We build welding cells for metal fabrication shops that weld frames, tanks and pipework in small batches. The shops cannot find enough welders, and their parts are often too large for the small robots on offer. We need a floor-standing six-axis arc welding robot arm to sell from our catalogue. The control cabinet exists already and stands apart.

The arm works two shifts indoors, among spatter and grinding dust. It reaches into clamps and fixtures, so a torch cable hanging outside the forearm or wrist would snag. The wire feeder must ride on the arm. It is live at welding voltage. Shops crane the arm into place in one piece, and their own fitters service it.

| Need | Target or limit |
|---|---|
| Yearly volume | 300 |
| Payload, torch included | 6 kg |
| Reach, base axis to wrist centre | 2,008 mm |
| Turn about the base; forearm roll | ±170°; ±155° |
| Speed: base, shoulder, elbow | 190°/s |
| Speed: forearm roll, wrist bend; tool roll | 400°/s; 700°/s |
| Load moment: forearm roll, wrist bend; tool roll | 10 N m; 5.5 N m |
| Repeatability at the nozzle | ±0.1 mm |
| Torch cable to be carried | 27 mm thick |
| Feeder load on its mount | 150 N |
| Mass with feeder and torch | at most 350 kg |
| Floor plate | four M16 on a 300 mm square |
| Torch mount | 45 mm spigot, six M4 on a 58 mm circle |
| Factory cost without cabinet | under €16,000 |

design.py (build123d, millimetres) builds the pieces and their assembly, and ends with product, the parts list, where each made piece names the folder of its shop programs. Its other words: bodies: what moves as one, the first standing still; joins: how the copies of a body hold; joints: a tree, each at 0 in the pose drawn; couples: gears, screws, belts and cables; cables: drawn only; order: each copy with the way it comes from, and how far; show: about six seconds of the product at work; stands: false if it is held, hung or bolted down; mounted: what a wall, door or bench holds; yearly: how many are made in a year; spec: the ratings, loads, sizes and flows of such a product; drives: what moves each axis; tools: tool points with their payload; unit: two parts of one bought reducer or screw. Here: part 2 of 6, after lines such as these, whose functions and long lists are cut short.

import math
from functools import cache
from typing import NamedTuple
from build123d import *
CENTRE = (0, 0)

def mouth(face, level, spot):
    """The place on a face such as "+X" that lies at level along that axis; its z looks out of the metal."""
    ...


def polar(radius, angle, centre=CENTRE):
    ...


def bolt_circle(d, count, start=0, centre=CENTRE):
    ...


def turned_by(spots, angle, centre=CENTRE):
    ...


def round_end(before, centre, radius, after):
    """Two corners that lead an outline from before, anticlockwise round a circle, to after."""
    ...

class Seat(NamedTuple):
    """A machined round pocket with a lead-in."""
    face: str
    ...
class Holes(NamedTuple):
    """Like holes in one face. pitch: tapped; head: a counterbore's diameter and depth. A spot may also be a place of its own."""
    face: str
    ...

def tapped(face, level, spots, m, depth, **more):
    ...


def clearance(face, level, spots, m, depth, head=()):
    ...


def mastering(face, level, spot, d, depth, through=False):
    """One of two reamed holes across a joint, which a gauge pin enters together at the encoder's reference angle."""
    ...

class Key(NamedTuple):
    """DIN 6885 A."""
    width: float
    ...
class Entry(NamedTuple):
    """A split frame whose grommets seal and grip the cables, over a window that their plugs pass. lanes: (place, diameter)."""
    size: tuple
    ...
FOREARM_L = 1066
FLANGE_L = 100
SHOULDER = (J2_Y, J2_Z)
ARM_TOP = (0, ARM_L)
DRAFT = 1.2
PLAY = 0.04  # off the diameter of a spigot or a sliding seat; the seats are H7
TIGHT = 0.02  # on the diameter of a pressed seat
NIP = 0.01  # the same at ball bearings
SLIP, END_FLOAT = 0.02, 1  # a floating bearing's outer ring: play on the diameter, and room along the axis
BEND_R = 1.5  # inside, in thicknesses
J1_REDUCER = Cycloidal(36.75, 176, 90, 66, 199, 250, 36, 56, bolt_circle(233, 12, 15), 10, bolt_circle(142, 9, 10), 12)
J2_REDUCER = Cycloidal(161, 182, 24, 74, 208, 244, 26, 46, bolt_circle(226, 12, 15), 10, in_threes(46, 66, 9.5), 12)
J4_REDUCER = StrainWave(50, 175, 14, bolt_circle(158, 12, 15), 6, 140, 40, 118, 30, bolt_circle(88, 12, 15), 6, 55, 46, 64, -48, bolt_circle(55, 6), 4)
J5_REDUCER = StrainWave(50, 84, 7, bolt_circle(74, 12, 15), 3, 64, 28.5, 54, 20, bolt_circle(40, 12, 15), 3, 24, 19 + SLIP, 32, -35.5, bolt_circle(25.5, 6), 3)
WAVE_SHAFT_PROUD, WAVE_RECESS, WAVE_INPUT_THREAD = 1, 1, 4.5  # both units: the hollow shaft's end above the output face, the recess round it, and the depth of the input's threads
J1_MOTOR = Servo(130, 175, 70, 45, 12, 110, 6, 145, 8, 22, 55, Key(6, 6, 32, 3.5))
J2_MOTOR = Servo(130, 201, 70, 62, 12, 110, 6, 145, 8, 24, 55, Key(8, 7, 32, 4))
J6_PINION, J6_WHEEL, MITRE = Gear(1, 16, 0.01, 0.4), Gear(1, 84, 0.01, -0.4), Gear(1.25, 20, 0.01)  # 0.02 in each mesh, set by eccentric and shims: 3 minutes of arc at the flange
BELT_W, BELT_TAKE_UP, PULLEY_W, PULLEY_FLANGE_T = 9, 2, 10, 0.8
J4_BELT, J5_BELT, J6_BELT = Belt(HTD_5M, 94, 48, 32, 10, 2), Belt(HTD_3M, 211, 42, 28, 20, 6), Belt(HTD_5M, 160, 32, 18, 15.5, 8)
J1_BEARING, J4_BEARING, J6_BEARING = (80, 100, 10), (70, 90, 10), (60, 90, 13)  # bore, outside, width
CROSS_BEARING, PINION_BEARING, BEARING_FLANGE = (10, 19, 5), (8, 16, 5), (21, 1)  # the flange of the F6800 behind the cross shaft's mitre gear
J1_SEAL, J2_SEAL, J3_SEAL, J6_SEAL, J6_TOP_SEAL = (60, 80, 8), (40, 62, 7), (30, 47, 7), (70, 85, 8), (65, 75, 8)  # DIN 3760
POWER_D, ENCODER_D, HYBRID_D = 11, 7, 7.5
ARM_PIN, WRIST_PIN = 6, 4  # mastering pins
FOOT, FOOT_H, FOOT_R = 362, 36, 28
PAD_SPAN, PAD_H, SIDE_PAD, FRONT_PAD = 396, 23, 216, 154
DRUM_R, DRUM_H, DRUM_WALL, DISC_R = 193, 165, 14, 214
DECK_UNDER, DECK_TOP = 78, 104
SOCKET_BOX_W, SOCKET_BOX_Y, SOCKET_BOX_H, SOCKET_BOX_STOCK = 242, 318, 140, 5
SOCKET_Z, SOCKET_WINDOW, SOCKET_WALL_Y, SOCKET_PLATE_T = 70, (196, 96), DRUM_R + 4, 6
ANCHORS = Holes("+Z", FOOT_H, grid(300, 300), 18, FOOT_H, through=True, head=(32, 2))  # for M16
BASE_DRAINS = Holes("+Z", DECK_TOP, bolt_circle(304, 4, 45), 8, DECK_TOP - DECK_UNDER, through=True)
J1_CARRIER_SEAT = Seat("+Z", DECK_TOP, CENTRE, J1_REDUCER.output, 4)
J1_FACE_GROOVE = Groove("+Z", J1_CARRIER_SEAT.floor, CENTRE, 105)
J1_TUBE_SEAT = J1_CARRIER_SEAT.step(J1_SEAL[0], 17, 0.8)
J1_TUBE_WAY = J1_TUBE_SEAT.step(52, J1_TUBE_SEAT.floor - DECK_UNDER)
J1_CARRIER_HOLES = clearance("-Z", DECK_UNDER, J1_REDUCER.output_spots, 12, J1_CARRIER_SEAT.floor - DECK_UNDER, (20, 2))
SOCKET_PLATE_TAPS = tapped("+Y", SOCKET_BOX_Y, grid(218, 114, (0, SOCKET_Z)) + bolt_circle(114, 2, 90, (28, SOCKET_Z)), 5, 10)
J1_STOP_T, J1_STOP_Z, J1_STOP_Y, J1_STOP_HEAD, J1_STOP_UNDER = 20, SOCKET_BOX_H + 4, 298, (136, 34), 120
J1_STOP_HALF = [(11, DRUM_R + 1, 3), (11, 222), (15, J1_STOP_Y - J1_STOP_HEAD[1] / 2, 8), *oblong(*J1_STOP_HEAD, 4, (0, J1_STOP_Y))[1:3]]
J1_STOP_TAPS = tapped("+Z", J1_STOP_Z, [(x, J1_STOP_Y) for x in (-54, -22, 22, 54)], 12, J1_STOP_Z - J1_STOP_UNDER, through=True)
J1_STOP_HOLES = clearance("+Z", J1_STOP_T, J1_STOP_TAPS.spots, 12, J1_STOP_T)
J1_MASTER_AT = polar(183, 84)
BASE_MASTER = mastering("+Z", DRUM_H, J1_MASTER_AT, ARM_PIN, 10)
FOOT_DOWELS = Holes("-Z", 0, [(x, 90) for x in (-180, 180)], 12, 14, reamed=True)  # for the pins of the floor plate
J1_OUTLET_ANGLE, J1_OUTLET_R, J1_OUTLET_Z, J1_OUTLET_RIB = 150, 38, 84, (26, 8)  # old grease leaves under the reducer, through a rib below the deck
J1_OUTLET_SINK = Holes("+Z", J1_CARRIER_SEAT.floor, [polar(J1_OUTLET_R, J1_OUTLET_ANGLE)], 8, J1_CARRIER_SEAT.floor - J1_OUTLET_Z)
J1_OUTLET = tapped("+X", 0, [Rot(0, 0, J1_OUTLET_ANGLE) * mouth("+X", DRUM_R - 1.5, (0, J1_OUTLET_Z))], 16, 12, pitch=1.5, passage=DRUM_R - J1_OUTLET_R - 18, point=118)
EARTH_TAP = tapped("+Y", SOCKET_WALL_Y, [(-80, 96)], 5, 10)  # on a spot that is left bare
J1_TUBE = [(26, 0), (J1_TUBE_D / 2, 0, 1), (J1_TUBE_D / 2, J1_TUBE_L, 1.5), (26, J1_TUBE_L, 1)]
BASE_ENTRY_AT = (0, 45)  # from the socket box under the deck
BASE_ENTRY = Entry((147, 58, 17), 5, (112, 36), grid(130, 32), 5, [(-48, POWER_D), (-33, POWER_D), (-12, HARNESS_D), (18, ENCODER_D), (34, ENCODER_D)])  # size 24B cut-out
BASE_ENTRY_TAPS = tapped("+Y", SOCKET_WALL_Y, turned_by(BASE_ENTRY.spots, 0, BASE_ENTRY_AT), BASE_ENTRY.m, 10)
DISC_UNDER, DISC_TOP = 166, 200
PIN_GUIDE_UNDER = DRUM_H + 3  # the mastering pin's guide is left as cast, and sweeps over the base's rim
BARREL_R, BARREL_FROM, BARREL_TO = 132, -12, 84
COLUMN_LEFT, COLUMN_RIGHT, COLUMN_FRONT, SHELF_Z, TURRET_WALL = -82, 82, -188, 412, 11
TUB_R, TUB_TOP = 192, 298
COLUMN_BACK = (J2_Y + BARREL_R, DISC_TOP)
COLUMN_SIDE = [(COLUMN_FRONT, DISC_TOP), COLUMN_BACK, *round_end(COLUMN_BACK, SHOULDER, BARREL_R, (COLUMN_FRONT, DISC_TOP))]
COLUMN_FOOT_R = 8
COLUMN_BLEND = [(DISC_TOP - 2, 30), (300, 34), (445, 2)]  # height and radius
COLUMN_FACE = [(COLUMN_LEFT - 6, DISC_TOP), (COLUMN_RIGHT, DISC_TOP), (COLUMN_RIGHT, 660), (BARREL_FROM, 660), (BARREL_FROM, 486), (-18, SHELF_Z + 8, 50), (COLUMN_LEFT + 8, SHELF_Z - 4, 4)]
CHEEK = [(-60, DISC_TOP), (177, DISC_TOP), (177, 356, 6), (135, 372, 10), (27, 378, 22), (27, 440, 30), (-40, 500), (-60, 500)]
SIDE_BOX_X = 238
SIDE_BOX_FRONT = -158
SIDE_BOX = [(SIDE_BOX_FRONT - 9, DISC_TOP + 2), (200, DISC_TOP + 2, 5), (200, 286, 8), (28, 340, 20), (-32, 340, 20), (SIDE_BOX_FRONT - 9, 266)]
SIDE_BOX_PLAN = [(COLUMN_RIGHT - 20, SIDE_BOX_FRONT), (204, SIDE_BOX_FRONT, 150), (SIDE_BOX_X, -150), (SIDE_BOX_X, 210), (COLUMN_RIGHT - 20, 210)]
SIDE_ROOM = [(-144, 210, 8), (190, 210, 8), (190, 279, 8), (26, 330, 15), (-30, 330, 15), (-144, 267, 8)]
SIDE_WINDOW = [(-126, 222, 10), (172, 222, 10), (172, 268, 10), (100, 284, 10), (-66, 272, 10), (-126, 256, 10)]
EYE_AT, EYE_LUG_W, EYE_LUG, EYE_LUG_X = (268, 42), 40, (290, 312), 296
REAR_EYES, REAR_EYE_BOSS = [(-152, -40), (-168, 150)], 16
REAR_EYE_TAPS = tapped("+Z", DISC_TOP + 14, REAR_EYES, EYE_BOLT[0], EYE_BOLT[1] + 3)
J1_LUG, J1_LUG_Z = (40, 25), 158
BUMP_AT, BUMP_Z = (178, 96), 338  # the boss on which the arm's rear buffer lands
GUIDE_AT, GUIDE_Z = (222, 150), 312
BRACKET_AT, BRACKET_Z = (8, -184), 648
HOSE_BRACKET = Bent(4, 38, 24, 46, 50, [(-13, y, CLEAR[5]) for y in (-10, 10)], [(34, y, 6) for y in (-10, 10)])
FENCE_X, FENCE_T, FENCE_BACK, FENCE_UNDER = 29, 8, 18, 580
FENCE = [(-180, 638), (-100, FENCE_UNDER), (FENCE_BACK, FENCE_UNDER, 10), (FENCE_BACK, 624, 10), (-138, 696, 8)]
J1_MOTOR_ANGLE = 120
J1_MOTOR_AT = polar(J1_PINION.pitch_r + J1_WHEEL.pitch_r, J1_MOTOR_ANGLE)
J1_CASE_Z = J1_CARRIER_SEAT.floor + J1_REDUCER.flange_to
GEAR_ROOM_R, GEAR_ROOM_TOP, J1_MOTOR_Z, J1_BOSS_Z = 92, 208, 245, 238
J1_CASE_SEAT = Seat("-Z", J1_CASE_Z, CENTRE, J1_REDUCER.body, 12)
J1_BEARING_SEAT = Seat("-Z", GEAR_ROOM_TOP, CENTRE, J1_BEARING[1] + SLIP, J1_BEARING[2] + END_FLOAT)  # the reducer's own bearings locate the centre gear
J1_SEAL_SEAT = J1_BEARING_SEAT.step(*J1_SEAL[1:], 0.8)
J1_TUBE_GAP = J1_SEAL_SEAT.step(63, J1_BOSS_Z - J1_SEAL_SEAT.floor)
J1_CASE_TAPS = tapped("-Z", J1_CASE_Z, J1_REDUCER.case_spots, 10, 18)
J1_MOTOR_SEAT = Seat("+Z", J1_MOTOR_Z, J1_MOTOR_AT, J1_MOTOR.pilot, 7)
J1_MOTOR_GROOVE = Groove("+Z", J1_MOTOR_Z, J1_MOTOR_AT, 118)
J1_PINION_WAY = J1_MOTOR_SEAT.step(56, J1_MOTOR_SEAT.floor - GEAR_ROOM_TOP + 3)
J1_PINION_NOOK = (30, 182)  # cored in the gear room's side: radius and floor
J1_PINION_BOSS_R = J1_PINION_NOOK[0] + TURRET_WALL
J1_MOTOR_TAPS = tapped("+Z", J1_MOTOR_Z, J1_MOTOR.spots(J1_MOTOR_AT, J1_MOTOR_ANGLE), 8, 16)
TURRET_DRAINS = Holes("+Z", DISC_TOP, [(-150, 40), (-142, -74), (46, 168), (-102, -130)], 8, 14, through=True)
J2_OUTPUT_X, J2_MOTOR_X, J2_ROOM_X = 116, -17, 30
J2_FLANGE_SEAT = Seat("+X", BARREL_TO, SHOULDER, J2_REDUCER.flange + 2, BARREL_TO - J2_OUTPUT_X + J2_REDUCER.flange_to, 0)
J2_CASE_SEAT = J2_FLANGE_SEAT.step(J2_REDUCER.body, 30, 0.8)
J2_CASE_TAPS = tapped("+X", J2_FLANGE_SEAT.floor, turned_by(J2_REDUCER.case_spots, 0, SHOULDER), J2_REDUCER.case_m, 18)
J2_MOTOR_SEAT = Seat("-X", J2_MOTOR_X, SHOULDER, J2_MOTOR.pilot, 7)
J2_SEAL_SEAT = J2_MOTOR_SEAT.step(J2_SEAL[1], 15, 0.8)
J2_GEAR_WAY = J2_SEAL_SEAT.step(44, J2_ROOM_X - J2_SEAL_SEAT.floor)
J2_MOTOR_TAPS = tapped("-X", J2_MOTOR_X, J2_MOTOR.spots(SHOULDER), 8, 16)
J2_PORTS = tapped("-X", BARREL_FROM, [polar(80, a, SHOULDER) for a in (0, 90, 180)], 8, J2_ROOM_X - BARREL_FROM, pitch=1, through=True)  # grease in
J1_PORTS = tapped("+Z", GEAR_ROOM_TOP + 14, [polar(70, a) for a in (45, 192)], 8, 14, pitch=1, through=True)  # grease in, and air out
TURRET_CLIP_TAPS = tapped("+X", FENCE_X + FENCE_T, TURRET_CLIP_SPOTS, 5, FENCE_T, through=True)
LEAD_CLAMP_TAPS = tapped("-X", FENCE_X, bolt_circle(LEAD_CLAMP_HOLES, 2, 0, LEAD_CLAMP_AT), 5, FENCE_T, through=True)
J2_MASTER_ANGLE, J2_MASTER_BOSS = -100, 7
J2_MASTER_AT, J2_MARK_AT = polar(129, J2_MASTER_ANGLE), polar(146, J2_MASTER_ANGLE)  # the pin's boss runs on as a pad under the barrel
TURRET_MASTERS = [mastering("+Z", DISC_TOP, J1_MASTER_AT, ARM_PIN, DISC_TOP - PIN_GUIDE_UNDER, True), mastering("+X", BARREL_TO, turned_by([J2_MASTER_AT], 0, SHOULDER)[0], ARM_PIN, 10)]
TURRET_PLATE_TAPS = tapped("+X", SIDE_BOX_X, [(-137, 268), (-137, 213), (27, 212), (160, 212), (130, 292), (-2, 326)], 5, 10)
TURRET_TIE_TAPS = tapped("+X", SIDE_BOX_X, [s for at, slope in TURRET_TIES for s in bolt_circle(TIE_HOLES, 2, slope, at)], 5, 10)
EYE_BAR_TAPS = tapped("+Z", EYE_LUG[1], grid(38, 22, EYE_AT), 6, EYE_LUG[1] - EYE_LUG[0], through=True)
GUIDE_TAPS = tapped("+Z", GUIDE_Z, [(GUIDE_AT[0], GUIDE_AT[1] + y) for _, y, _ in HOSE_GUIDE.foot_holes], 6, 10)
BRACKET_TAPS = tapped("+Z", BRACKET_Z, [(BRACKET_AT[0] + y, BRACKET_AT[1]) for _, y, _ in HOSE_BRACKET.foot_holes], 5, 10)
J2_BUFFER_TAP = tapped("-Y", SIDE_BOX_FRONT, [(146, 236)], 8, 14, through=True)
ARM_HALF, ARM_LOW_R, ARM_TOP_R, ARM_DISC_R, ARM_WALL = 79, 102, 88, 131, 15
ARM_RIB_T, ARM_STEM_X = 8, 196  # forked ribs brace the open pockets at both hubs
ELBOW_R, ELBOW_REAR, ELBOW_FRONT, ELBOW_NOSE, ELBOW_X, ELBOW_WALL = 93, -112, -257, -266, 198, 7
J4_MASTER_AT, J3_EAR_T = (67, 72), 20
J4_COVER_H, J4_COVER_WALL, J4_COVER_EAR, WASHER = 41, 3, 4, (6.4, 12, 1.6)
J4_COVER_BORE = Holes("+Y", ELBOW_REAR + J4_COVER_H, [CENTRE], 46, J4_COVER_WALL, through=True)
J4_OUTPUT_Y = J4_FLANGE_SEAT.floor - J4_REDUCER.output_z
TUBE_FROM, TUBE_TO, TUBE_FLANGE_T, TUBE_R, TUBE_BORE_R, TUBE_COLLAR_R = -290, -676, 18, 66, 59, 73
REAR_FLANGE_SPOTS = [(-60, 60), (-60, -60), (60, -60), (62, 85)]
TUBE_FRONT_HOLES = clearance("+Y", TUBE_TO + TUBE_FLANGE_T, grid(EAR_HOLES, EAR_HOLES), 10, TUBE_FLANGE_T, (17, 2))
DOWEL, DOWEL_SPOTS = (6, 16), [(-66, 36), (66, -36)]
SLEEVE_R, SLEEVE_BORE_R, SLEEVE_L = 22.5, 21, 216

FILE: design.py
# A bell-mouthed guide reaches into each end of the sleeve and keeps the wrist's leads off its rims and its wall. The rear one, round which they bend, stands still
# with them on the belt cover; the front one also holds the sleeve in. 31 mm stay free for the torch cable
LEAD_GUIDE_R, LEAD_GUIDE_T, LEAD_GUIDE_BELL, LEAD_GUIDE_NOSE = 19.5, 3, 7, 16
LEAD_GUIDE = [(LEAD_GUIDE_R, -LEAD_GUIDE_NOSE, 0.4), (SLEEVE_BORE_R - 0.3, -LEAD_GUIDE_NOSE, 0.3), (SLEEVE_BORE_R - 0.3, 0), (38, 0), (38, LEAD_GUIDE_T), (28, LEAD_GUIDE_T), (28, 8, 0.8), (LEAD_GUIDE_R, 8)]
LEAD_GUIDE_HOLES = clearance("+Z", LEAD_GUIDE_T, bolt_circle(67, 3), 4, LEAD_GUIDE_T)
COVER_GUIDE_HOLES = clearance("+Y", J4_COVER_BORE.level, LEAD_GUIDE_HOLES.spots, 4, J4_COVER_WALL)
J4_ADAPTER_T, J4_ADAPTER_DISC = J4_OUTPUT_Y - TUBE_FROM, (ELBOW_R - 1, 7, 11)  # radius, thickness, blend
J4_ADAPTER_PILOT = Seat("+Y", J4_OUTPUT_Y + 0.8, CENTRE, J4_REDUCER.output, 0.8, 0)
J4_ADAPTER_RELIEF = J4_ADAPTER_PILOT.step(58, 2)
SLEEVE_SEAT = Seat("-Y", TUBE_FROM - 4, CENTRE, 52, 10)
SLEEVE_WAY = SLEEVE_SEAT.step(2 * SLEEVE_R + 0.5, J4_ADAPTER_RELIEF.floor - SLEEVE_SEAT.floor)
LEAD_GUIDE_TAPS = tapped("-Y", SLEEVE_SEAT.level, LEAD_GUIDE_HOLES.spots, 4, 9)
J4_ADAPTER_HOLES = clearance("-Y", SLEEVE_SEAT.level, J4_REDUCER.output_spots, 6, J4_ADAPTER_T + 4, (11, 12))
J4_ADAPTER_TAPS = tapped("-Y", TUBE_FROM, REAR_FLANGE_SPOTS, 10, J4_ADAPTER_T + 0.8, through=True)
SLEEVE = [(SLEEVE_BORE_R, 0, 0.5), (SLEEVE_R, 0, 0.5), (SLEEVE_R, SLEEVE_L - 4), (26 + TIGHT, SLEEVE_L - 4, 0.5), (26 + TIGHT, SLEEVE_L + 6, 0.5), (SLEEVE_BORE_R, SLEEVE_L + 6, 2)]
J4_ADAPTER_MASTER = mastering("-Y", TUBE_FROM, J4_MASTER_AT, ARM_PIN, J4_ADAPTER_T + 0.8, True)
TUBE_PIN_WAY = clearance("+Y", TUBE_FROM, [J4_MASTER_AT], ARM_PIN, TUBE_FLANGE_T)

# ---------------------------------------------------------------- wrist arm

WRIST_FLANGE_Y = FOREARM_L + TUBE_TO
WRIST_FLANGE_T, STUB_R, WRIST_WALL = 22, 58, 5
BOX_LEFT, BOX_FRONT, BOX_REAR, BOX_UNDER, BOX_TOP = -30, 189, 358, 43, 137
SIDE_ARM_X, SEAM_X, COVER_X, COVER_WALL = 84, 128, 154, 3.5
COVER_STEP = (176, 190, 2.5)  # from, to, rise: the raised half over the motor pulleys
COVER_TOP = COVER_X + COVER_STEP[2]
WRIST_BARREL_R, WRIST_BARREL_TO = 56, 116


def side_arm(inset):
    """The side arm's outline, which its cover shares."""
    corners = [(215, 24 + inset, 60), (BOX_REAR - inset, BOX_UNDER - 3 + inset, 13 - inset), (BOX_REAR - inset, BOX_TOP - inset, 13 - inset), (198 + inset / 5, BOX_TOP - inset, 30 - inset)]
    return corners + round_end(corners[-1], CENTRE, 48 - inset, corners[0])


WRIST_PLAN = [(SIDE_ARM_X, -60), (SEAM_X, -60), (SEAM_X, BOX_REAR + 2), (BOX_LEFT, BOX_REAR + 2), (BOX_LEFT, BOX_FRONT, 8), (SIDE_ARM_X, BOX_FRONT, 32)]
STUB_SIDE = [(WRIST_FLANGE_Y - 2, -70), (WRIST_FLANGE_Y - 2, 60), (230, 60), (230, BOX_UNDER), (345, -70)]
BULKHEAD_X = (104, 112)
MOTOR_PAD_X, MOTOR_PAD, MOTOR_PAD_AT = 114, (144, 72), (269, 89)  # machined, for both motors' plates
WRIST_RIB, WRIST_RIB_ARC = (88, 8, 5), (40, 104)  # from, width, height; and the angles that it spans
DUCT_X, DUCT_W, DUCT_Z, DUCT_FROM = 4, 42, (29, 50), 236  # a closed duct under the box takes both motors' leads to the flange
WRIST_ENTRY_AT = (DUCT_X, 39)
WRIST_ENTRY = Entry((58, 26, 8), 12.9, (28, 20), bolt_circle(44, 2), 4, [(7, HYBRID_D), (-7, HYBRID_D)])
WRIST_ENTRY_TAPS = tapped("+Y", WRIST_FLANGE_Y, turned_by(WRIST_ENTRY.spots, 0, WRIST_ENTRY_AT), WRIST_ENTRY.m, 10)
J5_MASTER_R = 50  # with the flange in line with the forearm
WRIST_ARM_MASTER = mastering("-X", SIDE_ARM_X, (0, -J5_MASTER_R), WRIST_PIN, 8)
J5_BELT_X, J6_BELT_X = 131, 143
J5_FLANGE_SEAT = Seat("-X", SIDE_ARM_X, CENTRE, J5_REDUCER.flange + 1, 11, 0)
J5_CASE_SEAT = J5_FLANGE_SEAT.step(J5_REDUCER.body, 17, 0.8)
J5_CASE_TAPS = tapped("-X", J5_FLANGE_SEAT.floor, J5_REDUCER.case_spots, 3, 8)
J5_OUTPUT_X = J5_FLANGE_SEAT.floor - J5_REDUCER.output_z
J5_INPUT_X = J5_FLANGE_SEAT.floor - J5_REDUCER.input_z
WRIST_COVER_TAPS = tapped("+X", SEAM_X, [(186, 124), (80, 77), (-41, -4), (108, -6), (302, 39), (349, 128)], 4, 10)
COVER_LIP, COVER_NOTCH_W, COVER_NOTCH_WAYS = 6, 9, (113, 113, -174, -71, -84, 45)  # a notch opens outward from each screw head
WRIST_COVER_HOLES = clearance("+X", SEAM_X + COVER_LIP, WRIST_COVER_TAPS.spots, 4, COVER_LIP)
J5_PLATE_SPOTS, J6_PLATE_SPOTS = [(-43, -12), (39, -22), (39, 22), (-43, 16)], [(-11, 29), (-11, -29), (9, -29)]
J5_PLATE = [(-53, -20, 4), (-30, -32, 4), (44, -32, 4), (44, 32, 4), (-34, 32, 4), (-53, 24, 4)]  # its rear slots are open, to leave J6's plate its travel
J6_PLATE = [(-21, -37, 4), (24, -37, 4), (24, 20, 4), (5, 37, 4), (-21, 37, 4)]
J5_PLATE_TAPS = tapped("+X", MOTOR_PAD_X, turned_by(J5_PLATE_SPOTS, 0, J5_BELT.motor), 4, 10, through=True)
J6_PLATE_TAPS = tapped("+X", MOTOR_PAD_X, turned_by(J6_PLATE_SPOTS, 0, J6_BELT.motor), 4, 10, through=True)
WRIST_TOOLING = tapped("+X", SIDE_ARM_X + 6, [(66, 8), (150, 30), (146, 84)], 6, 6, through=True)  # tooling holes, shut with set screws
WRIST_FLANGE_TAPS = tapped("+Y", WRIST_FLANGE_Y, TUBE_FRONT_HOLES.spots, 10, WRIST_FLANGE_T, through=True)
WRIST_DOWELS = Holes("+Y", WRIST_FLANGE_Y, DOWEL_SPOTS, DOWEL[0], 8, reamed=True)
J5_PULLEY_R, J5_PULLEY_SEAT, J5_PULLEY_WEB = J5_BELT.form.tip_r(J5_BELT.driven), J5_INPUT_X - J5_BELT_X + PULLEY_W / 2, 4.2
J5_FLANGE_RING = (34, 2 * J5_PULLEY_R + 4, PULLEY_FLANGE_T)  # pressed on and staked; the other flange is turned
J5_RING_SEAT_R = (J5_FLANGE_RING[0] + 0.09) / 2
J5_LIP = [(J5_REDUCER.input / 2, -PULLEY_FLANGE_T - 1), (J5_RING_SEAT_R, -PULLEY_FLANGE_T - 1, 0.2)]
J5_LIP_STAKED = [(J5_REDUCER.input / 2, -PULLEY_FLANGE_T - 0.6), (J5_RING_SEAT_R + 0.6, -PULLEY_FLANGE_T - 0.6), (J5_RING_SEAT_R + 0.6, -PULLEY_FLANGE_T), (J5_RING_SEAT_R, -PULLEY_FLANGE_T)]
J5_PULLEY = [(J5_RING_SEAT_R, 0), (J5_PULLEY_R, 0), (J5_PULLEY_R, PULLEY_W),
             (J5_FLANGE_RING[1] / 2, PULLEY_W), (J5_FLANGE_RING[1] / 2, PULLEY_W + PULLEY_FLANGE_T), (16.2, PULLEY_W + PULLEY_FLANGE_T), (16.2, J5_PULLEY_SEAT + J5_PULLEY_WEB),
             (8.5, J5_PULLEY_SEAT + J5_PULLEY_WEB), (8.5, J5_PULLEY_SEAT), (J5_REDUCER.input / 2, J5_PULLEY_SEAT)]
J5_PULLEY_HOLES = clearance("+Z", J5_PULLEY_SEAT + J5_PULLEY_WEB, J5_REDUCER.input_spots, 3, J5_PULLEY_WEB)

# ---------------------------------------------------------------- wrist housing and flange

RING_R, RING_TOP, RING_UNDER, RIM_R, RIM_TOP = 54, -27, -86, 49, -19
RING_CHEEKS, RING_STEP = [(58, -36, 10), (58, 36, 10)], -63  # above this step the ring runs out into the hub
HUB_R, HUB_FROM, HUB_TO, HUB_PAD_Z = 47, 33, 82, 49
PINION_X = J6_PINION.pitch_r + J6_WHEEL.pitch_r
MITRE_BACK, MITRE_BORE, MITRE_HUB, MITRE_FACE, MITRE_WAY = 19, 8, 14, 6, 28  # MITRE_BACK: from the cone's apex
MITRE_PIN, MITRE_PIN_AT, MITRE_SHAFT_END = (2.5, 14), 15.7, 9  # pin and shaft's end: from the apex


def pin_hole(across, z):
    return Holes("+X", across / 2, [(0, z)], MITRE_PIN[0], across, through=True)


PASSAGE = 45  # for the torch cable, H7 in the flange
J5_ADAPTER_X, MITRE_BEARING_X = 67, PINION_X + MITRE_BACK
CROSS_BEARING_X = J5_INPUT_X - END_FLOAT - CROSS_BEARING[2]  # it floats in the wave generator; the flanged bearing alone locates the shaft
J5_ADAPTER_T = J5_OUTPUT_X - J5_ADAPTER_X
J5_ADAPTER_SPIGOT, J5_ADAPTER_RELIEF = WAVE_RECESS - 0.2, WAVE_SHAFT_PROUD + 0.5  # they stay off the floor of the output's recess, and off the spinning wave generator
HUB_SHIM = (48, 83.5, 0.5)  # bore, outside, thickness; chosen from 0.3 to 0.7 in steps of 0.02
HUB_SEAT = Seat("+X", HUB_TO, CENTRE, 84, HUB_TO - J5_ADAPTER_X + HUB_SHIM[2])
MITRE_ROOM = HUB_SEAT.step(MITRE_WAY + 2, HUB_SEAT.floor - PINION_X)
HUB_HOLES = clearance("-X", HUB_FROM, [polar(36, a) for a in (-5, 50, 130, 185)], 5, HUB_SEAT.floor - HUB_FROM, (9.5, 11))
J6_SPIGOT, J6_CLAMP = 2, 0.15  # the cap's spigot centres it and presses the split outer ring shut; its flange stays off the housing by more than the ring's tolerance
J6_BEARING_Z = RING_UNDER + J6_SPIGOT
J6_BEARING_SEAT = Seat("-Z", RING_UNDER, CENTRE, J6_BEARING[1], J6_BEARING[2] + J6_SPIGOT)
J6_GEAR_ROOM = J6_BEARING_SEAT.step(86, 19)
J6_TOP_SEAL_SEAT = J6_GEAR_ROOM.step(*J6_TOP_SEAL[1:], 0.5)
# The pinion runs in an eccentric sleeve that slides into the housing, on a peel shim that is gauged to its mitre gear's mounting distance. On the bench a tommy bar turns
# the sleeve, by up to 38 degrees or 0.12 mm each way, until the pinion meshes with the ring gear, and a set screw locks it. That moves the mitre gear along the cross shaft,
# so the mitres are set afterwards, by the shim under the four hub screws, which leaves the spur mesh and all bearings alone
ECCENTRIC, SHIM_T, PINION_COLLAR = 0.2, 0.3, (25, 3.7)
PINION_SHIM = (22.1, PINION_COLLAR[0], SHIM_T)
PINION_SLEEVE_L, PINION_SLEEVE_AT = 34, (PINION_X, ECCENTRIC)
PINION_RELIEF = Holes("+Z", HUB_PAD_Z, [PINION_SLEEVE_AT], MITRE_WAY, HUB_PAD_Z + MITRE_BACK + PINION_COLLAR[1] + SHIM_T, through=True)
PINION_SEAT = Holes("+Z", HUB_PAD_Z, [PINION_SLEEVE_AT], 22, HUB_PAD_Z + MITRE_BACK + PINION_SLEEVE_L + 1, through=True, reamed=True)
PINION_ROOM = Holes("+Z", HUB_PAD_Z, [PINION_SLEEVE_AT], 21.5, 117.5, through=True)
PINION_SLEEVE_TAP = tapped("+X", HUB_SEAT.floor, [(ECCENTRIC, -37)], 4, 6.5, through=True)
TOMMY_Z, TOMMY_SLOT = -29, (30, 6, 10)  # length, width, depth
GEAR_CAP = (32, 48)
GEAR_CAP_TAPS = tapped("+Z", HUB_PAD_Z, bolt_circle(39, 2, 90, (PINION_X, 0)), 4, 7)
J6_CAP_TAPS = tapped("-Z", RING_UNDER, bolt_circle(99, 8, 22.5), 3, 10)
J6_PORTS = [tapped(face, level, [(0, -55.5)], 6, 12, through=True, head=(14, 1.5)) for face, level in (("-Y", -RING_R), ("+Y", RING_R))]  # grease in, and out at the back
HUB_EAR_T, BULGE_UNDER = 12, -81
HAND_MASTERS = [mastering("+X", HUB_TO, (J5_MASTER_R, 0), WRIST_PIN, HUB_EAR_T, True),
                mastering("-Z", BULGE_UNDER, (RING_R + 6.5, 0), WRIST_PIN, 6)]  # J6: the pin goes through a gauge plate on the flange's pilot and dowel
BONDED_SEAL = (6.7, 11, 1)
CROSS_SEAT_R, CROSS_SEAT_FROM = (CROSS_BEARING[1] - NIP) / 2, MITRE_BEARING_X + BEARING_FLANGE[1] - J5_ADAPTER_X
J5_ADAPTER = [(11, 0, 0.4), (42 - PLAY / 2, 0, 0.8), (42 - PLAY / 2, J5_ADAPTER_T, 0.5), (14.5 - PLAY / 2, J5_ADAPTER_T), (14.5 - PLAY / 2, J5_ADAPTER_T + J5_ADAPTER_SPIGOT),
              (13, J5_ADAPTER_T + J5_ADAPTER_SPIGOT), (13, J5_ADAPTER_T - J5_ADAPTER_RELIEF), (CROSS_SEAT_R, J5_ADAPTER_T - J5_ADAPTER_RELIEF), (CROSS_SEAT_R, CROSS_SEAT_FROM, 0.3), (11, CROSS_SEAT_FROM)]
J5_ADAPTER_HOLES = clearance("-Z", 0, J5_REDUCER.output_spots, 3, J5_ADAPTER_T, (6, 3.5))
J5_ADAPTER_TAPS = tapped("-Z", 0, HUB_HOLES.spots, 5, J5_ADAPTER_T, through=True)
CROSS_FROM = PINION_X + MITRE_SHAFT_END
CROSS_L = J6_BELT_X + PULLEY_W / 2 - CROSS_FROM
CROSS_COLLAR = (MITRE_BEARING_X + CROSS_BEARING[2] - CROSS_FROM, CROSS_BEARING_X - CROSS_FROM)
CROSS_SHAFT = [(0, 0), (4 - TIGHT / 2, 0, 0.4), (4 - TIGHT / 2, 10), (5 + NIP / 2, 10, 0.3), (5 + NIP / 2, CROSS_COLLAR[0]), (6, CROSS_COLLAR[0]), (6, CROSS_COLLAR[1]),
               (5 + NIP / 2, CROSS_COLLAR[1]), (5 + NIP / 2, CROSS_L - 16), (5 - TIGHT / 2, CROSS_L - 15), (5 - TIGHT / 2, CROSS_L, 0.4), (0, CROSS_L)]
CROSS_PIN_HOLE, CROSS_KEY = pin_hole(MITRE_BORE, MITRE_PIN_AT - MITRE_SHAFT_END), Key(3, 3, 8, 1.8)
PINION_Z, PINION_W = -67, 12
PINION_L = -PINION_Z - MITRE_SHAFT_END
PINION_JOURNAL = PINION_BEARING[0] + NIP / 2  # k5; the inner rings are shut in between shoulder, spacer and mitre gear
PINION_SHAFT = [(0, 0), (J6_PINION.tip_r, 0, 0.3), (J6_PINION.tip_r, PINION_W, 0.3), (5.5, PINION_W), (5.5, 14), (PINION_JOURNAL / 2, 14), (PINION_JOURNAL / 2, PINION_L - 10.5),
                (4 - TIGHT / 2, PINION_L - 10), (4 - TIGHT / 2, PINION_L, 0.4), (0, PINION_L)]
PINION_PIN_HOLE = pin_hole(MITRE_BORE, -PINION_Z - MITRE_PIN_AT)
PINION_SPACER_L = PINION_SLEEVE_L - 2 * PINION_BEARING[2]
PINION_SPACER = [(4.05, 0, 0.3), (5.5, 0, 0.3), (5.5, PINION_SPACER_L, 0.3), (4.05, PINION_SPACER_L, 0.3)]
PINION_SLEEVE_R, PINION_BORE_R, PINION_SHANK_L = (PINION_SEAT.d - TIGHT) / 2, (PINION_BEARING[1] - NIP) / 2, PINION_SLEEVE_L - PINION_COLLAR[1]
PINION_SLEEVE = [(PINION_BORE_R, 0, 0.3), (PINION_SLEEVE_R + ECCENTRIC + 0.05, 0, 0.8), (PINION_SLEEVE_R + ECCENTRIC + 0.05, PINION_SHANK_L), (PINION_COLLAR[0] / 2, PINION_SHANK_L), (PINION_COLLAR[0] / 2, PINION_SLEEVE_L, 0.3),
                 (PINION_BORE_R, PINION_SLEEVE_L, 0.3), (PINION_BORE_R, PINION_SLEEVE_L - PINION_BEARING[2]), (7, PINION_SLEEVE_L - PINION_BEARING[2]), (7, PINION_BEARING[2]), (PINION_BORE_R, PINION_BEARING[2])]
TOMMY_HOLE = Holes("+X", PINION_SLEEVE_R + 0.5, [(0, TOMMY_Z + MITRE_BACK + PINION_SLEEVE_L)], 3, 5, through=True)
J6_CAP_T = 9
J6_CAP_FLANGE = J6_CAP_T - J6_SPIGOT - J6_CLAMP
J6_CAP = [(J6_SEAL[1] / 2, 0, 0.6), (RING_R, 0, 0.8), (RING_R, J6_CAP_FLANGE), ((J6_BEARING[1] - PLAY) / 2, J6_CAP_FLANGE), ((J6_BEARING[1] - PLAY) / 2, J6_CAP_T, 0.3), (40, J6_CAP_T), (40, J6_SEAL[2]), (J6_SEAL[1] / 2, J6_SEAL[2])]
J6_CAP_HOLES = clearance("-Z", 0, J6_CAP_TAPS.spots, 3, J6_CAP_FLANGE, (6, 3.5))
FLANGE_R, FLANGE_SHOULDER, FLANGE_H = 43, FLANGE_L + J6_BEARING_Z, 37.8
TOOL_FLANGE = [(PASSAGE / 2, 0, 0.8), (FLANGE_R, 0, 0.5), (FLANGE_R, 6, 0.5), (J6_SEAL[0] / 2, 6), (J6_SEAL[0] / 2, FLANGE_SHOULDER, 0.8), (30, FLANGE_SHOULDER), (30, FLANGE_H, 0.6), (PASSAGE / 2, FLANGE_H, 0.5)]
TOOL_TAPS = tapped("-Z", 0, bolt_circle(58, 6, 30), 4, 10)
TOOL_DOWEL = Holes("-Z", 0, [polar(29, 180)], 4, 6, reamed=True)
J6_WHEEL_TAPS = tapped("+Z", FLANGE_H, bolt_circle(52.5, 8), 3, 7)
J6_WHEEL_TEETH, J6_WHEEL_NECK = (5, 15), 26
J6_WHEEL_BLANK = [(30 + NIP / 2, 0, 0.5), (34, 0, 0.3), (34, 5), (J6_WHEEL.tip_r, 5, 0.3), (J6_WHEEL.tip_r, 15, 0.3),
                  (J6_TOP_SEAL[0] / 2, 15), (J6_TOP_SEAL[0] / 2, J6_WHEEL_NECK, 1.2), (29.5, J6_WHEEL_NECK, 0.4), (29.5, 15), (PASSAGE / 2, 15, 0.5), (PASSAGE / 2, 9), (30 + NIP / 2, 9)]
J6_WHEEL_HOLES = clearance("+Z", 15, J6_WHEEL_TAPS.spots, 3, 6)

# ---------------------------------------------------------------- torch, measured down from the flange

TORCH_PLATE_T, TORCH_POST_ANGLE, TORCH_CLAMP = 8, 60, (70, 112)
TORCH_SLIT_ANGLE, TORCH_POST_CHAMFER = -20, 12
TORCH_PLATE_HOLES = clearance("-Z", -TORCH_PLATE_T, TOOL_TAPS.spots, 4, TORCH_PLATE_T, (8, 4))
TORCH_CLAMP_HOLES = clearance("-Y", 0, [Rot(0, 0, TORCH_SLIT_ANGLE) * mouth("-Y", -9, (28, -z)) for z in (81, 101)], 5, 9)
TORCH_CLAMP_TAPS = tapped("-Y", 0, TORCH_CLAMP_HOLES.places(-9.75), 5, 8.25, through=True)
TORCH_BODY_R, TORCH_HEAD, TORCH_NUT = 20, (133, 204), (204, 224)
TORCH_SLEEVE = (TORCH_BODY_R - 2, TORCH_CLAMP[0] - 2, TORCH_CLAMP[1] + 2)  # bore and ends of the insulating sleeve that the clamp grips
TORCH_HEAD_HOLE = Holes("+X", 0, [Rot(0, 0, -65) * mouth("+X", 24, (0, -TORCH_HEAD[0] - 12))], 5, 10)
NECK_TAP = tapped("+X", 0, [Rot(0, 0, -45) * mouth("+X", 16, (0, -sum(TORCH_NUT) / 2))], 4, 10)
NECK_R, NECK_BEND_AT, NECK_BEND_R, NECK_ANGLE, NECK_L, NOZZLE_L = 8.5, 243, 60, 22, 50, 98


# ================================================================ features

UP = (Align.CENTER, Align.CENTER, Align.MIN)
DOWN = (Align.CENTER, Align.CENTER, Align.MAX)


def across_x(x):
    return Plane.YZ.offset(x)


def across_y(y):
    """A sketch in x and z; it extrudes toward -y."""
    return Plane.XZ.offset(-y)


def across_z(z):
    return Plane.XY.offset(z)


def outline(corners):
    """A face through corners (a, b) or (a, b, radius)."""
    points, turns = [Vector(c[0], c[1]) for c in corners], []
    for k, corner in enumerate(corners):
        here, r = points[k], corner[2] if len(corner) > 2 else 0
        back, on = (points[k - 1] - here).normalized(), (points[(k + 1) % len(points)] - here).normalized()
        half = math.acos(max(-1, min(1, back.dot(on)))) / 2
        reach = r / math.tan(half)
        turns.append((here + back * reach, here + (back + on).normalized() * (r / math.sin(half) - r) if r else None, here + on * reach))
    edges = []
    for (start, crown, end), following in zip(turns, turns[1:] + turns[:1]):
        if crown is not None:
            edges.append(Edge.make_three_point_arc(start, crown, end))
        if (following[0] - end).length > 1e-5:
            edges.append(Edge.make_line(end, following[0]))
    face = Face(Wire(edges))
    return face if face.normal_at().Z > 0 else -face


def chamfered(profile):
    """The corners (r, z) of a turned section, of which those given as (r, z, c) are chamfered."""
    corners = []
    for k, (r, z, *size) in enumerate(profile):
        for other in (profile[k - 1], profile[(k + 1) % len(profile)]) if size else ():
            share = size[0] / math.dist((r, z), other[:2])
            corners.append((r + (other[0] - r) * share, z + (other[1] - z) * share))
        if not size:
            corners.append((r, z))
    return corners


def spun(profile):
    """A section (r, z) revolved about z."""
    return Solid.revolve(Face(Wire.make_polygon([(r, 0, z) for r, z in chamfered(profile)])), 360, Axis.Z)


def cut(*features):
    """Takes seats and holes out of the part that is being built."""
    for feature in features:
        tool = spun(feature.section())
        add([place * tool for place in feature.places()], mode=Mode.SUBTRACT)


def rim(part, axis, level):
    """The outer edges of the faces that lie at that level along the axis."""
    faces = part.faces().filter_by(axis).filter_by_position(axis, level - 0.01, level + 0.01)
    return [edge for face in faces for edge in face.outer_wire().edges()]


def blend(part, radius, *spots):
    """Fillets a casting's inside corners: the chain of edges through each spot, one after the other."""
    for spot in spots:
        fillet(min(part.edges(), key=lambda edge: edge.distance_to(spot)), radius)

def flank(gear, radius):
    """Half the angle that a 20 degree involute tooth fills at that radius."""
    base, involute = gear.pitch_r * math.cos(math.radians(20)), lambda a: math.tan(a) - a
    at_pitch = ((math.pi / 2 + 2 * gear.shift * math.tan(math.radians(20))) * gear.module - gear.backlash) / (2 * gear.pitch_r)
    return math.degrees(at_pitch + involute(math.radians(20)) - involute(math.acos(min(1, base / radius))))


def tooth_gap(gear):
    """The gap that follows the tooth on +x."""
    root, top, pitch = gear.pitch_r - (1.25 - gear.shift) * gear.module, gear.tip_r + 0.2 * gear.module, 360 / gear.teeth
    foot = max(root, gear.pitch_r * math.cos(math.radians(20)))
    radii = [foot + (top - foot) * (k / 6) ** 1.6 for k in range(7)]
    sides = [[polar(r, flank(gear, r)) for r in radii], [polar(r, pitch - flank(gear, r)) for r in radii]]
    floor = [sides[0][0], polar(root, flank(gear, foot)), polar(root, pitch - flank(gear, foot)), sides[1][0]] if foot > root else [sides[0][0], sides[1][0]]
    edges = [Edge.make_spline([Vector(p) for p in side]) for side in sides] + [Edge.make_line(sides[0][-1], sides[1][-1])]
    face = Face(Wire(edges + [Edge.make_line(a, b) for a, b in zip(floor, floor[1:])]))
    return face if face.normal_at().Z > 0 else -face


def tooth_gaps(gear, start):
    with BuildSketch(across_z(start)) as gaps:
        with PolarLocations(0, gear.teeth):
            add(tooth_gap(gear))
    return gaps.sketch


def belt_grooves(form, teeth, start):
    with BuildSketch(across_z(start)) as grooves:
        with PolarLocations(form.tip_r(teeth) - form.groove_depth + form.pitch / 2, teeth):
            SlotOverall(form.pitch, form.groove_w)
    return grooves.sketch


def mid_travel(belt, at, way=1):
    """The middle of the way that a spot on a motor's plate slides; with way = -1, that a screw goes in its slot."""
    return at[0] + way * (BELT_TAKE_UP - belt.slacken) / 2, at[1]


def pierced(corners, *patterns):
    """A sheet's outline with round holes; each pattern is (diameter, spots)."""
    with BuildSketch() as flat:
        add(outline(corners))
        for d, spots in patterns:
            with Locations(*spots):
                Circle(d / 2, mode=Mode.SUBTRACT)
    return flat.sketch


def sheet(flat, t, *features):
    with BuildPart() as plate:
        extrude(flat, amount=t)
        cut(*features)
    return plate.part


def bracket_flats(size):
    w = size.width / 2
    foot = pierced([(0, -w), (0, w), (-size.foot, w, 4), (-size.foot, -w, 4)], *((d, [(x, y)]) for x, y, d in size.foot_holes))
    return foot, pierced([(0, w), (0, -w), (size.leg, -w, 4), (size.leg, w, 4)], *((d, [(x, y)]) for x, y, d in size.leg_holes))


def bracket(size):
    """Foot, bend and leg."""
    foot, leg = bracket_flats(size)
    hinge = Axis((0, 0, (1 + BEND_R) * size.t), (0, -1, 0))
    with BuildPart() as bent:
        extrude(foot, amount=size.t)
        with BuildSketch(Plane.YZ):
            Rectangle(size.width, size.t, align=(Align.CENTER, Align.MIN))
        revolve(axis=hinge, revolution_arc=size.angle)
        extrude(leg.rotate(hinge, size.angle), amount=size.t)
    return bent.part


def turned(profile, *features):
    with BuildPart() as piece:
        add(spun(profile))
        cut(*features)
    return piece.part


# ================================================================ base

@cache
def base_outside():
    with BuildPart() as base:
        with BuildSketch():
            RectangleRounded(FOOT, FOOT, FOOT_R)
        extrude(amount=FOOT_H, taper=DRAFT)
        fillet(rim(base, Axis.Z, FOOT_H), 3)
        with BuildSketch():  # datum pads
            RectangleRounded(PAD_SPAN, SIDE_PAD, 3)
            RectangleRounded(FRONT_PAD, PAD_SPAN, 3)
        extrude(amount=PAD_H, taper=DRAFT)
        with BuildSketch():
            Circle(DRUM_R)
        extrude(amount=DRUM_H, taper=DRAFT)
        with BuildSketch():  # socket box
            with Locations((0, SOCKET_BOX_Y + SOCKET_BOX_STOCK)):
                Rectangle(SOCKET_BOX_W, 200, align=(Align.CENTER, Align.MAX))
        box = extrude(amount=SOCKET_BOX_H, taper=DRAFT, mode=Mode.PRIVATE)
        add(box.fillet(6, [e for e in box.edges().filter_by(Axis.Y, tolerance=0.1) if e.center().Z > 1]))
        with BuildSketch(across_z(SOCKET_BOX_H)):  # pad of the J1 stop
            with Locations((0, J1_STOP_Y)):
                RectangleRounded(J1_STOP_HEAD[0] + 4, J1_STOP_HEAD[1] + 2, 4)
        extrude(amount=J1_STOP_Z - SOCKET_BOX_H, taper=2)
        with Locations(*(Pos(*polar(DRUM_R - 2, a), PAD_H) for a in (0, 180, 270))):  # ribs
            Cone(6, 1.5, 80, align=UP)
        with BuildSketch(across_z(DRUM_H)):  # the reducer's well
            Circle(DRUM_R - DRUM_WALL - 3)
        extrude(amount=DECK_TOP - DRUM_H, taper=2, mode=Mode.SUBTRACT)
        fillet(rim(base, Axis.Z, DECK_TOP), 5)
        blend(base, 5, (0, 190, SOCKET_BOX_H), *((*polar(DRUM_R, a), FOOT_H) for a in (225, 315)))
    return base.part


@cache
def base_room():
    """The rooms under the deck and in the socket box."""
    with BuildPart() as room:
        Cylinder(DRUM_R - DRUM_WALL, DECK_UNDER, align=UP)
        fillet(rim(room, Axis.Z, DECK_UNDER), 6)
        with BuildSketch(across_z(DECK_UNDER)):  # rib round the grease outlet
            with Locations(polar(DRUM_R / 2 + 20, J1_OUTLET_ANGLE)):
                SlotOverall(DRUM_R - 20, J1_OUTLET_RIB[0], rotation=J1_OUTLET_ANGLE)
        extrude(amount=-J1_OUTLET_RIB[1], taper=2, mode=Mode.SUBTRACT)
        with BuildSketch(across_y(SOCKET_BOX_Y - 13)):
            with Locations((0, SOCKET_Z)):
                RectangleRounded(SOCKET_BOX_W - 24, SOCKET_BOX_H - 20, 6)
        extrude(amount=SOCKET_BOX_Y - 13 - SOCKET_WALL_Y)
        with BuildSketch(across_z(SOCKET_BOX_H)):  # boss under the J1 stop
            with Locations((0, J1_STOP_Y)):
                RectangleRounded(*J1_STOP_HEAD, 6)
        extrude(amount=J1_STOP_UNDER - SOCKET_BOX_H, mode=Mode.SUBTRACT)
        with BuildSketch(across_y(SOCKET_WALL_Y)):
            with Locations(BASE_ENTRY_AT):
                RectangleRounded(*BASE_ENTRY.window, 5)
        extrude(amount=40)
        with BuildSketch(across_y(SOCKET_BOX_Y + SOCKET_BOX_STOCK)):
            with Locations((0, SOCKET_Z)):
                RectangleRounded(*SOCKET_WINDOW, 8)
        extrude(amount=25)
    return room.part


def make_base():
    with BuildPart() as base:
        add(base_outside())
        add(base_room(), mode=Mode.SUBTRACT)
        split(bisect_by=across_y(SOCKET_BOX_Y))
        cut(J1_CARRIER_SEAT, J1_FACE_GROOVE, J1_TUBE_SEAT, J1_TUBE_WAY, J1_CARRIER_HOLES, ANCHORS, BASE_DRAINS)
        cut(SOCKET_PLATE_TAPS, BASE_ENTRY_TAPS, EARTH_TAP, J1_STOP_TAPS, J1_OUTLET_SINK, J1_OUTLET, BASE_MASTER, FOOT_DOWELS)
    return base.part


def make_cable_tube():
    return turned(J1_TUBE)


def j1_stop_bar_flat():
    return outline(J1_STOP_HALF + [(-x, *rest) for x, *rest in reversed(J1_STOP_HALF)])


def make_j1_stop_bar():
    return sheet(j1_stop_bar_flat(), J1_STOP_T, J1_STOP_HOLES)


# ================================================================ turret

# Turret, elbow housing, forearm tube, wrist arm and wrist housing are poured in packs of printed sand cores, which need no draft.

@cache
def turret_casting():
    with BuildPart() as column:
        with BuildSketch(across_x(COLUMN_LEFT - 10)):
            add(outline(COLUMN_SIDE))
        extrude(amount=200)
        with BuildSketch(across_y(0)):
            add(outline(COLUMN_FACE))
        extrude(amount=320, mode=Mode.INTERSECT)
        slope = column.faces().filter_by(GeomType.PLANE).filter_by(lambda f: f.normal_at().Y < -0.9)[0]
        fillet([e for e in slope.edges() if e.length > 150 and e.center().X < COLUMN_LEFT + 5], 3.5)
        lean = slope.normal_at().Z / slope.normal_at().Y
        for z, r in COLUMN_BLEND:
            x, y = COLUMN_RIGHT + 0.3, COLUMN_FRONT - 0.3 - lean * (z - DISC_TOP)
            with BuildSketch(across_z(z)):
                add(outline([(x, y, r), (x, y + r + 1), (x + 5, y + r + 1), (x + 5, y - 5), (x - r - 1, y - 5), (x - r - 1, y)]))
        loft(mode=Mode.SUBTRACT)
    with BuildPart() as foot:  # blends the column's front into the disc
        with BuildSketch(across_z(DISC_TOP)):
            Circle(DISC_R + 20)
        extrude(amount=-2)
        with BuildSketch(across_z(DISC_TOP)):
            add(outline([(COLUMN_LEFT + 2, COLUMN_FRONT - 1, 6), (COLUMN_RIGHT - 1, COLUMN_FRONT - 1, 32), (COLUMN_RIGHT - 1, SIDE_BOX_FRONT + 8, 4), (COLUMN_LEFT + 2, SIDE_BOX_FRONT + 8, 4)]))
        extrude(amount=2 * COLUMN_FOOT_R)
        blend(foot, COLUMN_FOOT_R, (0, COLUMN_FRONT, DISC_TOP))
        Cylinder(DISC_R - 8, 2 * DISC_TOP, align=UP, mode=Mode.INTERSECT)
    with BuildPart() as side_box:
        with BuildSketch(across_x(0)):
            add(outline(SIDE_BOX))
        extrude(amount=SIDE_BOX_X + 10)
        with BuildSketch(across_z(DISC_TOP)):
            add(outline(SIDE_BOX_PLAN))
        extrude(amount=200, mode=Mode.INTERSECT)
        fillet([e for e in side_box.edges() if e.center().Y < SIDE_BOX_FRONT + 7 and e.bounding_box().size.X > 5], 5)
    with BuildPart() as turret:
        with BuildSketch(across_z(DISC_UNDER)):
            Circle(DISC_R)
        extrude(amount=DISC_TOP - DISC_UNDER)
        fillet(rim(turret, Axis.Z, DISC_TOP), 7)
        with BuildSketch(across_z(DISC_UNDER)):  # the skirt's hollow
            Circle(DISC_R - 12)
            Circle(J1_REDUCER.flange / 2 + 6, mode=Mode.SUBTRACT)
            with Locations(J1_MOTOR_AT):  # wall round the pinion's room
                Circle(J1_PINION_BOSS_R, mode=Mode.SUBTRACT)
        extrude(amount=DISC_TOP - DISC_UNDER - TURRET_DRAINS.depth, mode=Mode.SUBTRACT)
        with BuildSketch(across_z(J1_CASE_Z)):  # gear case
            Circle(J1_REDUCER.flange / 2 + 6)
        extrude(amount=DISC_UNDER - J1_CASE_Z)
        with BuildSketch(across_z(J1_LUG_Z)):  # J1 stop lug
            with Locations((0, -DRUM_R - 1)):
                RectangleRounded(*J1_LUG, 3, align=(Align.CENTER, Align.MAX))
        extrude(amount=DISC_TOP - J1_LUG_Z - 12)
        with BuildSketch(across_z(PIN_GUIDE_UNDER)):  # guide of the mastering pin
            with Locations(J1_MASTER_AT):
                Circle(9)
        extrude(amount=DISC_TOP - PIN_GUIDE_UNDER - 10)
        add([column.part, foot.part])
        with BuildSketch(across_x(J2_MOTOR_X)):  # motor pad
            with Locations(SHOULDER):
                RectangleRounded(J2_MOTOR.frame + 4, J2_MOTOR.frame + 4, 8)
        extrude(amount=10)
        with BuildSketch(across_x(COLUMN_RIGHT)):
            with Locations(SHOULDER):
                Circle(BARREL_R - 1)
                SlotCenterPoint((Vector(J2_MASTER_AT) + Vector(J2_MARK_AT)) / 2, J2_MARK_AT, 2 * J2_MASTER_BOSS)
        extrude(amount=BARREL_TO - COLUMN_RIGHT)
        with BuildSketch(across_x(COLUMN_RIGHT)):
            add(outline(CHEEK))
        extrude(amount=-TURRET_WALL)
        with BuildSketch(across_z(DISC_TOP)):  # guard wall round the J1 motor's plugs
            Circle(TUB_R)
            Circle(TUB_R - 9, mode=Mode.SUBTRACT)
            Polygon((0, 0), polar(300, 158), polar(300, 200), polar(300, 243), align=None, mode=Mode.INTERSECT)
        extrude(amount=TUB_TOP - DISC_TOP)
        add(side_box.part)
        with BuildSketch(across_z(DISC_TOP - 1)):  # its foot on the disc
            with Locations((135, 0)):
                RectangleRounded(110, 150, 20)
        extrude(amount=4)
        with BuildSketch(across_x(COLUMN_RIGHT)):  # step and rib against the column
            Polygon((-128, 270), (50, 270), (50, 346), (-62, 346), (-128, 296), align=None)
        extrude(amount=22)
        with BuildSketch(across_y(-118)):
            Polygon((COLUMN_RIGHT, 280), (104, 280), (COLUMN_RIGHT + 5, 380), (COLUMN_RIGHT, 380), align=None)
        extrude(amount=10)
        with BuildSketch(across_z(BUMP_Z)):
            with Locations(BUMP_AT):
                Circle(19)
        extrude(amount=-38)
        with BuildSketch(across_z(REAR_EYE_TAPS.level)):  # a boss and a lug for the rear lifting eyes
            with Locations(REAR_EYES[0]):
                Circle(REAR_EYE_BOSS)
            SlotCenterPoint([0.94 * v for v in REAR_EYES[1]], REAR_EYES[1], 2 * REAR_EYE_BOSS)
        extrude(amount=DISC_TOP - TURRET_DRAINS.depth + 1 - REAR_EYE_TAPS.level)
        with BuildSketch(across_x(FENCE_X)):
            add(outline(FENCE))
        fence = extrude(amount=FENCE_T, mode=Mode.PRIVATE)
        add(fence.fillet(3, rim(fence, Axis.X, FENCE_X) + rim(fence, Axis.X, FENCE_X + FENCE_T)))
        with BuildSketch(across_z(GUIDE_Z)):
            with Locations(GUIDE_AT):
                RectangleRounded(26, 56, 6)
        extrude(amount=-24)
        with BuildSketch(across_z(EYE_LUG[0])):
            with Locations((EYE_LUG_X, EYE_AT[1])):
                RectangleRounded(84, EYE_LUG_W, 8, align=(Align.MAX, Align.CENTER))
        extrude(amount=EYE_LUG[1] - EYE_LUG[0])
        with BuildSketch(across_z(BRACKET_Z)):
            with Locations(BRACKET_AT):
                RectangleRounded(HOSE_BRACKET.width - 2, 26, 4)
        extrude(amount=-24)
        with BuildSketch(across_y(COLUMN_BACK[0])):  # the column's hollow, and the side box's closed room for welding terminals
            with Locations((0, 290)):
                RectangleRounded(2 * (COLUMN_RIGHT - TURRET_WALL), 180, 8)
        hollow = extrude(amount=300, mode=Mode.PRIVATE)
        with BuildSketch(across_z(DISC_TOP)):  # its front follows the column's slope and rounded corner
            add(outline([(COLUMN_LEFT, COLUMN_FRONT + 13), (COLUMN_RIGHT - TURRET_WALL + 1, COLUMN_FRONT + 13, 28), (COLUMN_RIGHT - TURRET_WALL + 1, 80), (COLUMN_LEFT, 80)]))
        add(hollow & extrude(amount=220, dir=(0, -lean, 1), mode=Mode.PRIVATE), mode=Mode.SUBTRACT)
        with BuildSketch(across_x(COLUMN_RIGHT + 1)):
            add(outline(SIDE_ROOM))
        extrude(amount=SIDE_BOX_X - 16 - COLUMN_RIGHT - 1, mode=Mode.SUBTRACT)
        with BuildSketch(across_x(SIDE_BOX_X)):
            add(outline(SIDE_WINDOW))
        extrude(amount=-20, mode=Mode.SUBTRACT)
        with BuildSketch(across_z(DISC_TOP)):  # dome over the centre gear, tube boss and motor pad
            Circle(GEAR_ROOM_R + 12)
        extrude(amount=J1_PORTS.level - DISC_TOP)
        with BuildSketch(across_z(DISC_TOP)):
            Circle(52)
        extrude(amount=J1_BOSS_Z - DISC_TOP)
        with BuildSketch(across_z(DISC_TOP)):
            with Locations(J1_MOTOR_AT):
                RectangleRounded(J1_MOTOR.frame, J1_MOTOR.frame, 10, rotation=J1_MOTOR_ANGLE)
        extrude(amount=J1_MOTOR_Z - DISC_TOP)
        with BuildSketch(across_z(J1_CASE_Z)):
            Circle(GEAR_ROOM_R)
        extrude(amount=GEAR_ROOM_TOP - J1_CASE_Z, mode=Mode.SUBTRACT)
        with BuildSketch(across_x(J2_ROOM_X)):  # grease room
            with Locations(SHOULDER):
                Circle(J2_REDUCER.body / 2 - 4)
        extrude(amount=BARREL_TO - J2_ROOM_X, mode=Mode.SUBTRACT)
        blend(turret, 4, (-202, 0, 186), (-131, 0, 186), (-92, 0, 208), (30, -260, 515), (222, 23, 210), (83, 122, 210))  # inside
        blend(turret, 4, (-180, -67, 200), (-172, -61, 200), (26, -45, 222), (82, 114, 313), (159, 96, 319), (82, -6, 346), (104, -82, 312), (82, -128, 334), (-104, -10, 200))
        with BuildSketch(across_z(J1_PINION_NOOK[1])):
            with Locations(J1_MOTOR_AT):
                Circle(J1_PINION_NOOK[0])
        extrude(amount=J1_PINION_WAY.floor - J1_PINION_NOOK[1], mode=Mode.SUBTRACT)
    return turret.part


def make_turret():
    with BuildPart() as turret:
        add(turret_casting())
        cut(J1_CASE_SEAT, J1_BEARING_SEAT, J1_SEAL_SEAT, J1_TUBE_GAP, J1_CASE_TAPS, J1_PORTS, TURRET_DRAINS)
        cut(J1_MOTOR_SEAT, J1_MOTOR_GROOVE, J1_PINION_WAY, J1_MOTOR_TAPS)
        cut(J2_FLANGE_SEAT, J2_CASE_SEAT, J2_CASE_TAPS, J2_MOTOR_SEAT, J2_SEAL_SEAT, J2_GEAR_WAY, J2_MOTOR_TAPS, J2_PORTS)
        cut(TURRET_PLATE_TAPS, TURRET_TIE_TAPS, EYE_BAR_TAPS, GUIDE_TAPS, BRACKET_TAPS, J2_BUFFER_TAP, TURRET_CLIP_TAPS)
        cut(REAR_EYE_TAPS, LEAD_CLAMP_TAPS, *TURRET_MASTERS)
    return turret.part


# ================================================================ lower arm

def arm_ends(inset, top_r):
    """The lower and the upper end of the arm's outline, which both run anticlockwise."""
    low, neck = (ARM_HALF - inset, 116, 160), (ARM_HALF - inset, 660, 160)
    left = lambda corner: (-corner[0], *corner[1:])
    return [left(low), *round_end(left(low), CENTRE, ARM_LOW_R - inset, low), low], [neck, *round_end(neck, ARM_TOP, top_r, left(neck)), left(neck)]


def arm_rib(start, end, heights, floor):
    """A drafted rib from start to end, whose top slopes from the one height to the other."""
    length, angle = math.dist(start, end), math.degrees(math.atan2(end[1] - start[1], end[0] - start[0]))
    foot = ARM_RIB_T + 2 * (max(heights) - floor) * math.tan(math.radians(DRAFT))
    with BuildPart() as rib:
        with BuildSketch():
            with Locations((length / 2, 0)):
                SlotCenterToCenter(length, foot)
        extrude(amount=max(heights) - floor + 3, taper=DRAFT)
        split(bisect_by=Plane((0, 0, heights[0] - floor), z_dir=(heights[0] - heights[1], 0, length)), keep=Keep.BOTTOM)
    return across_x(floor).location * Pos(*start) * Rot(0, 0, angle) * rib.part
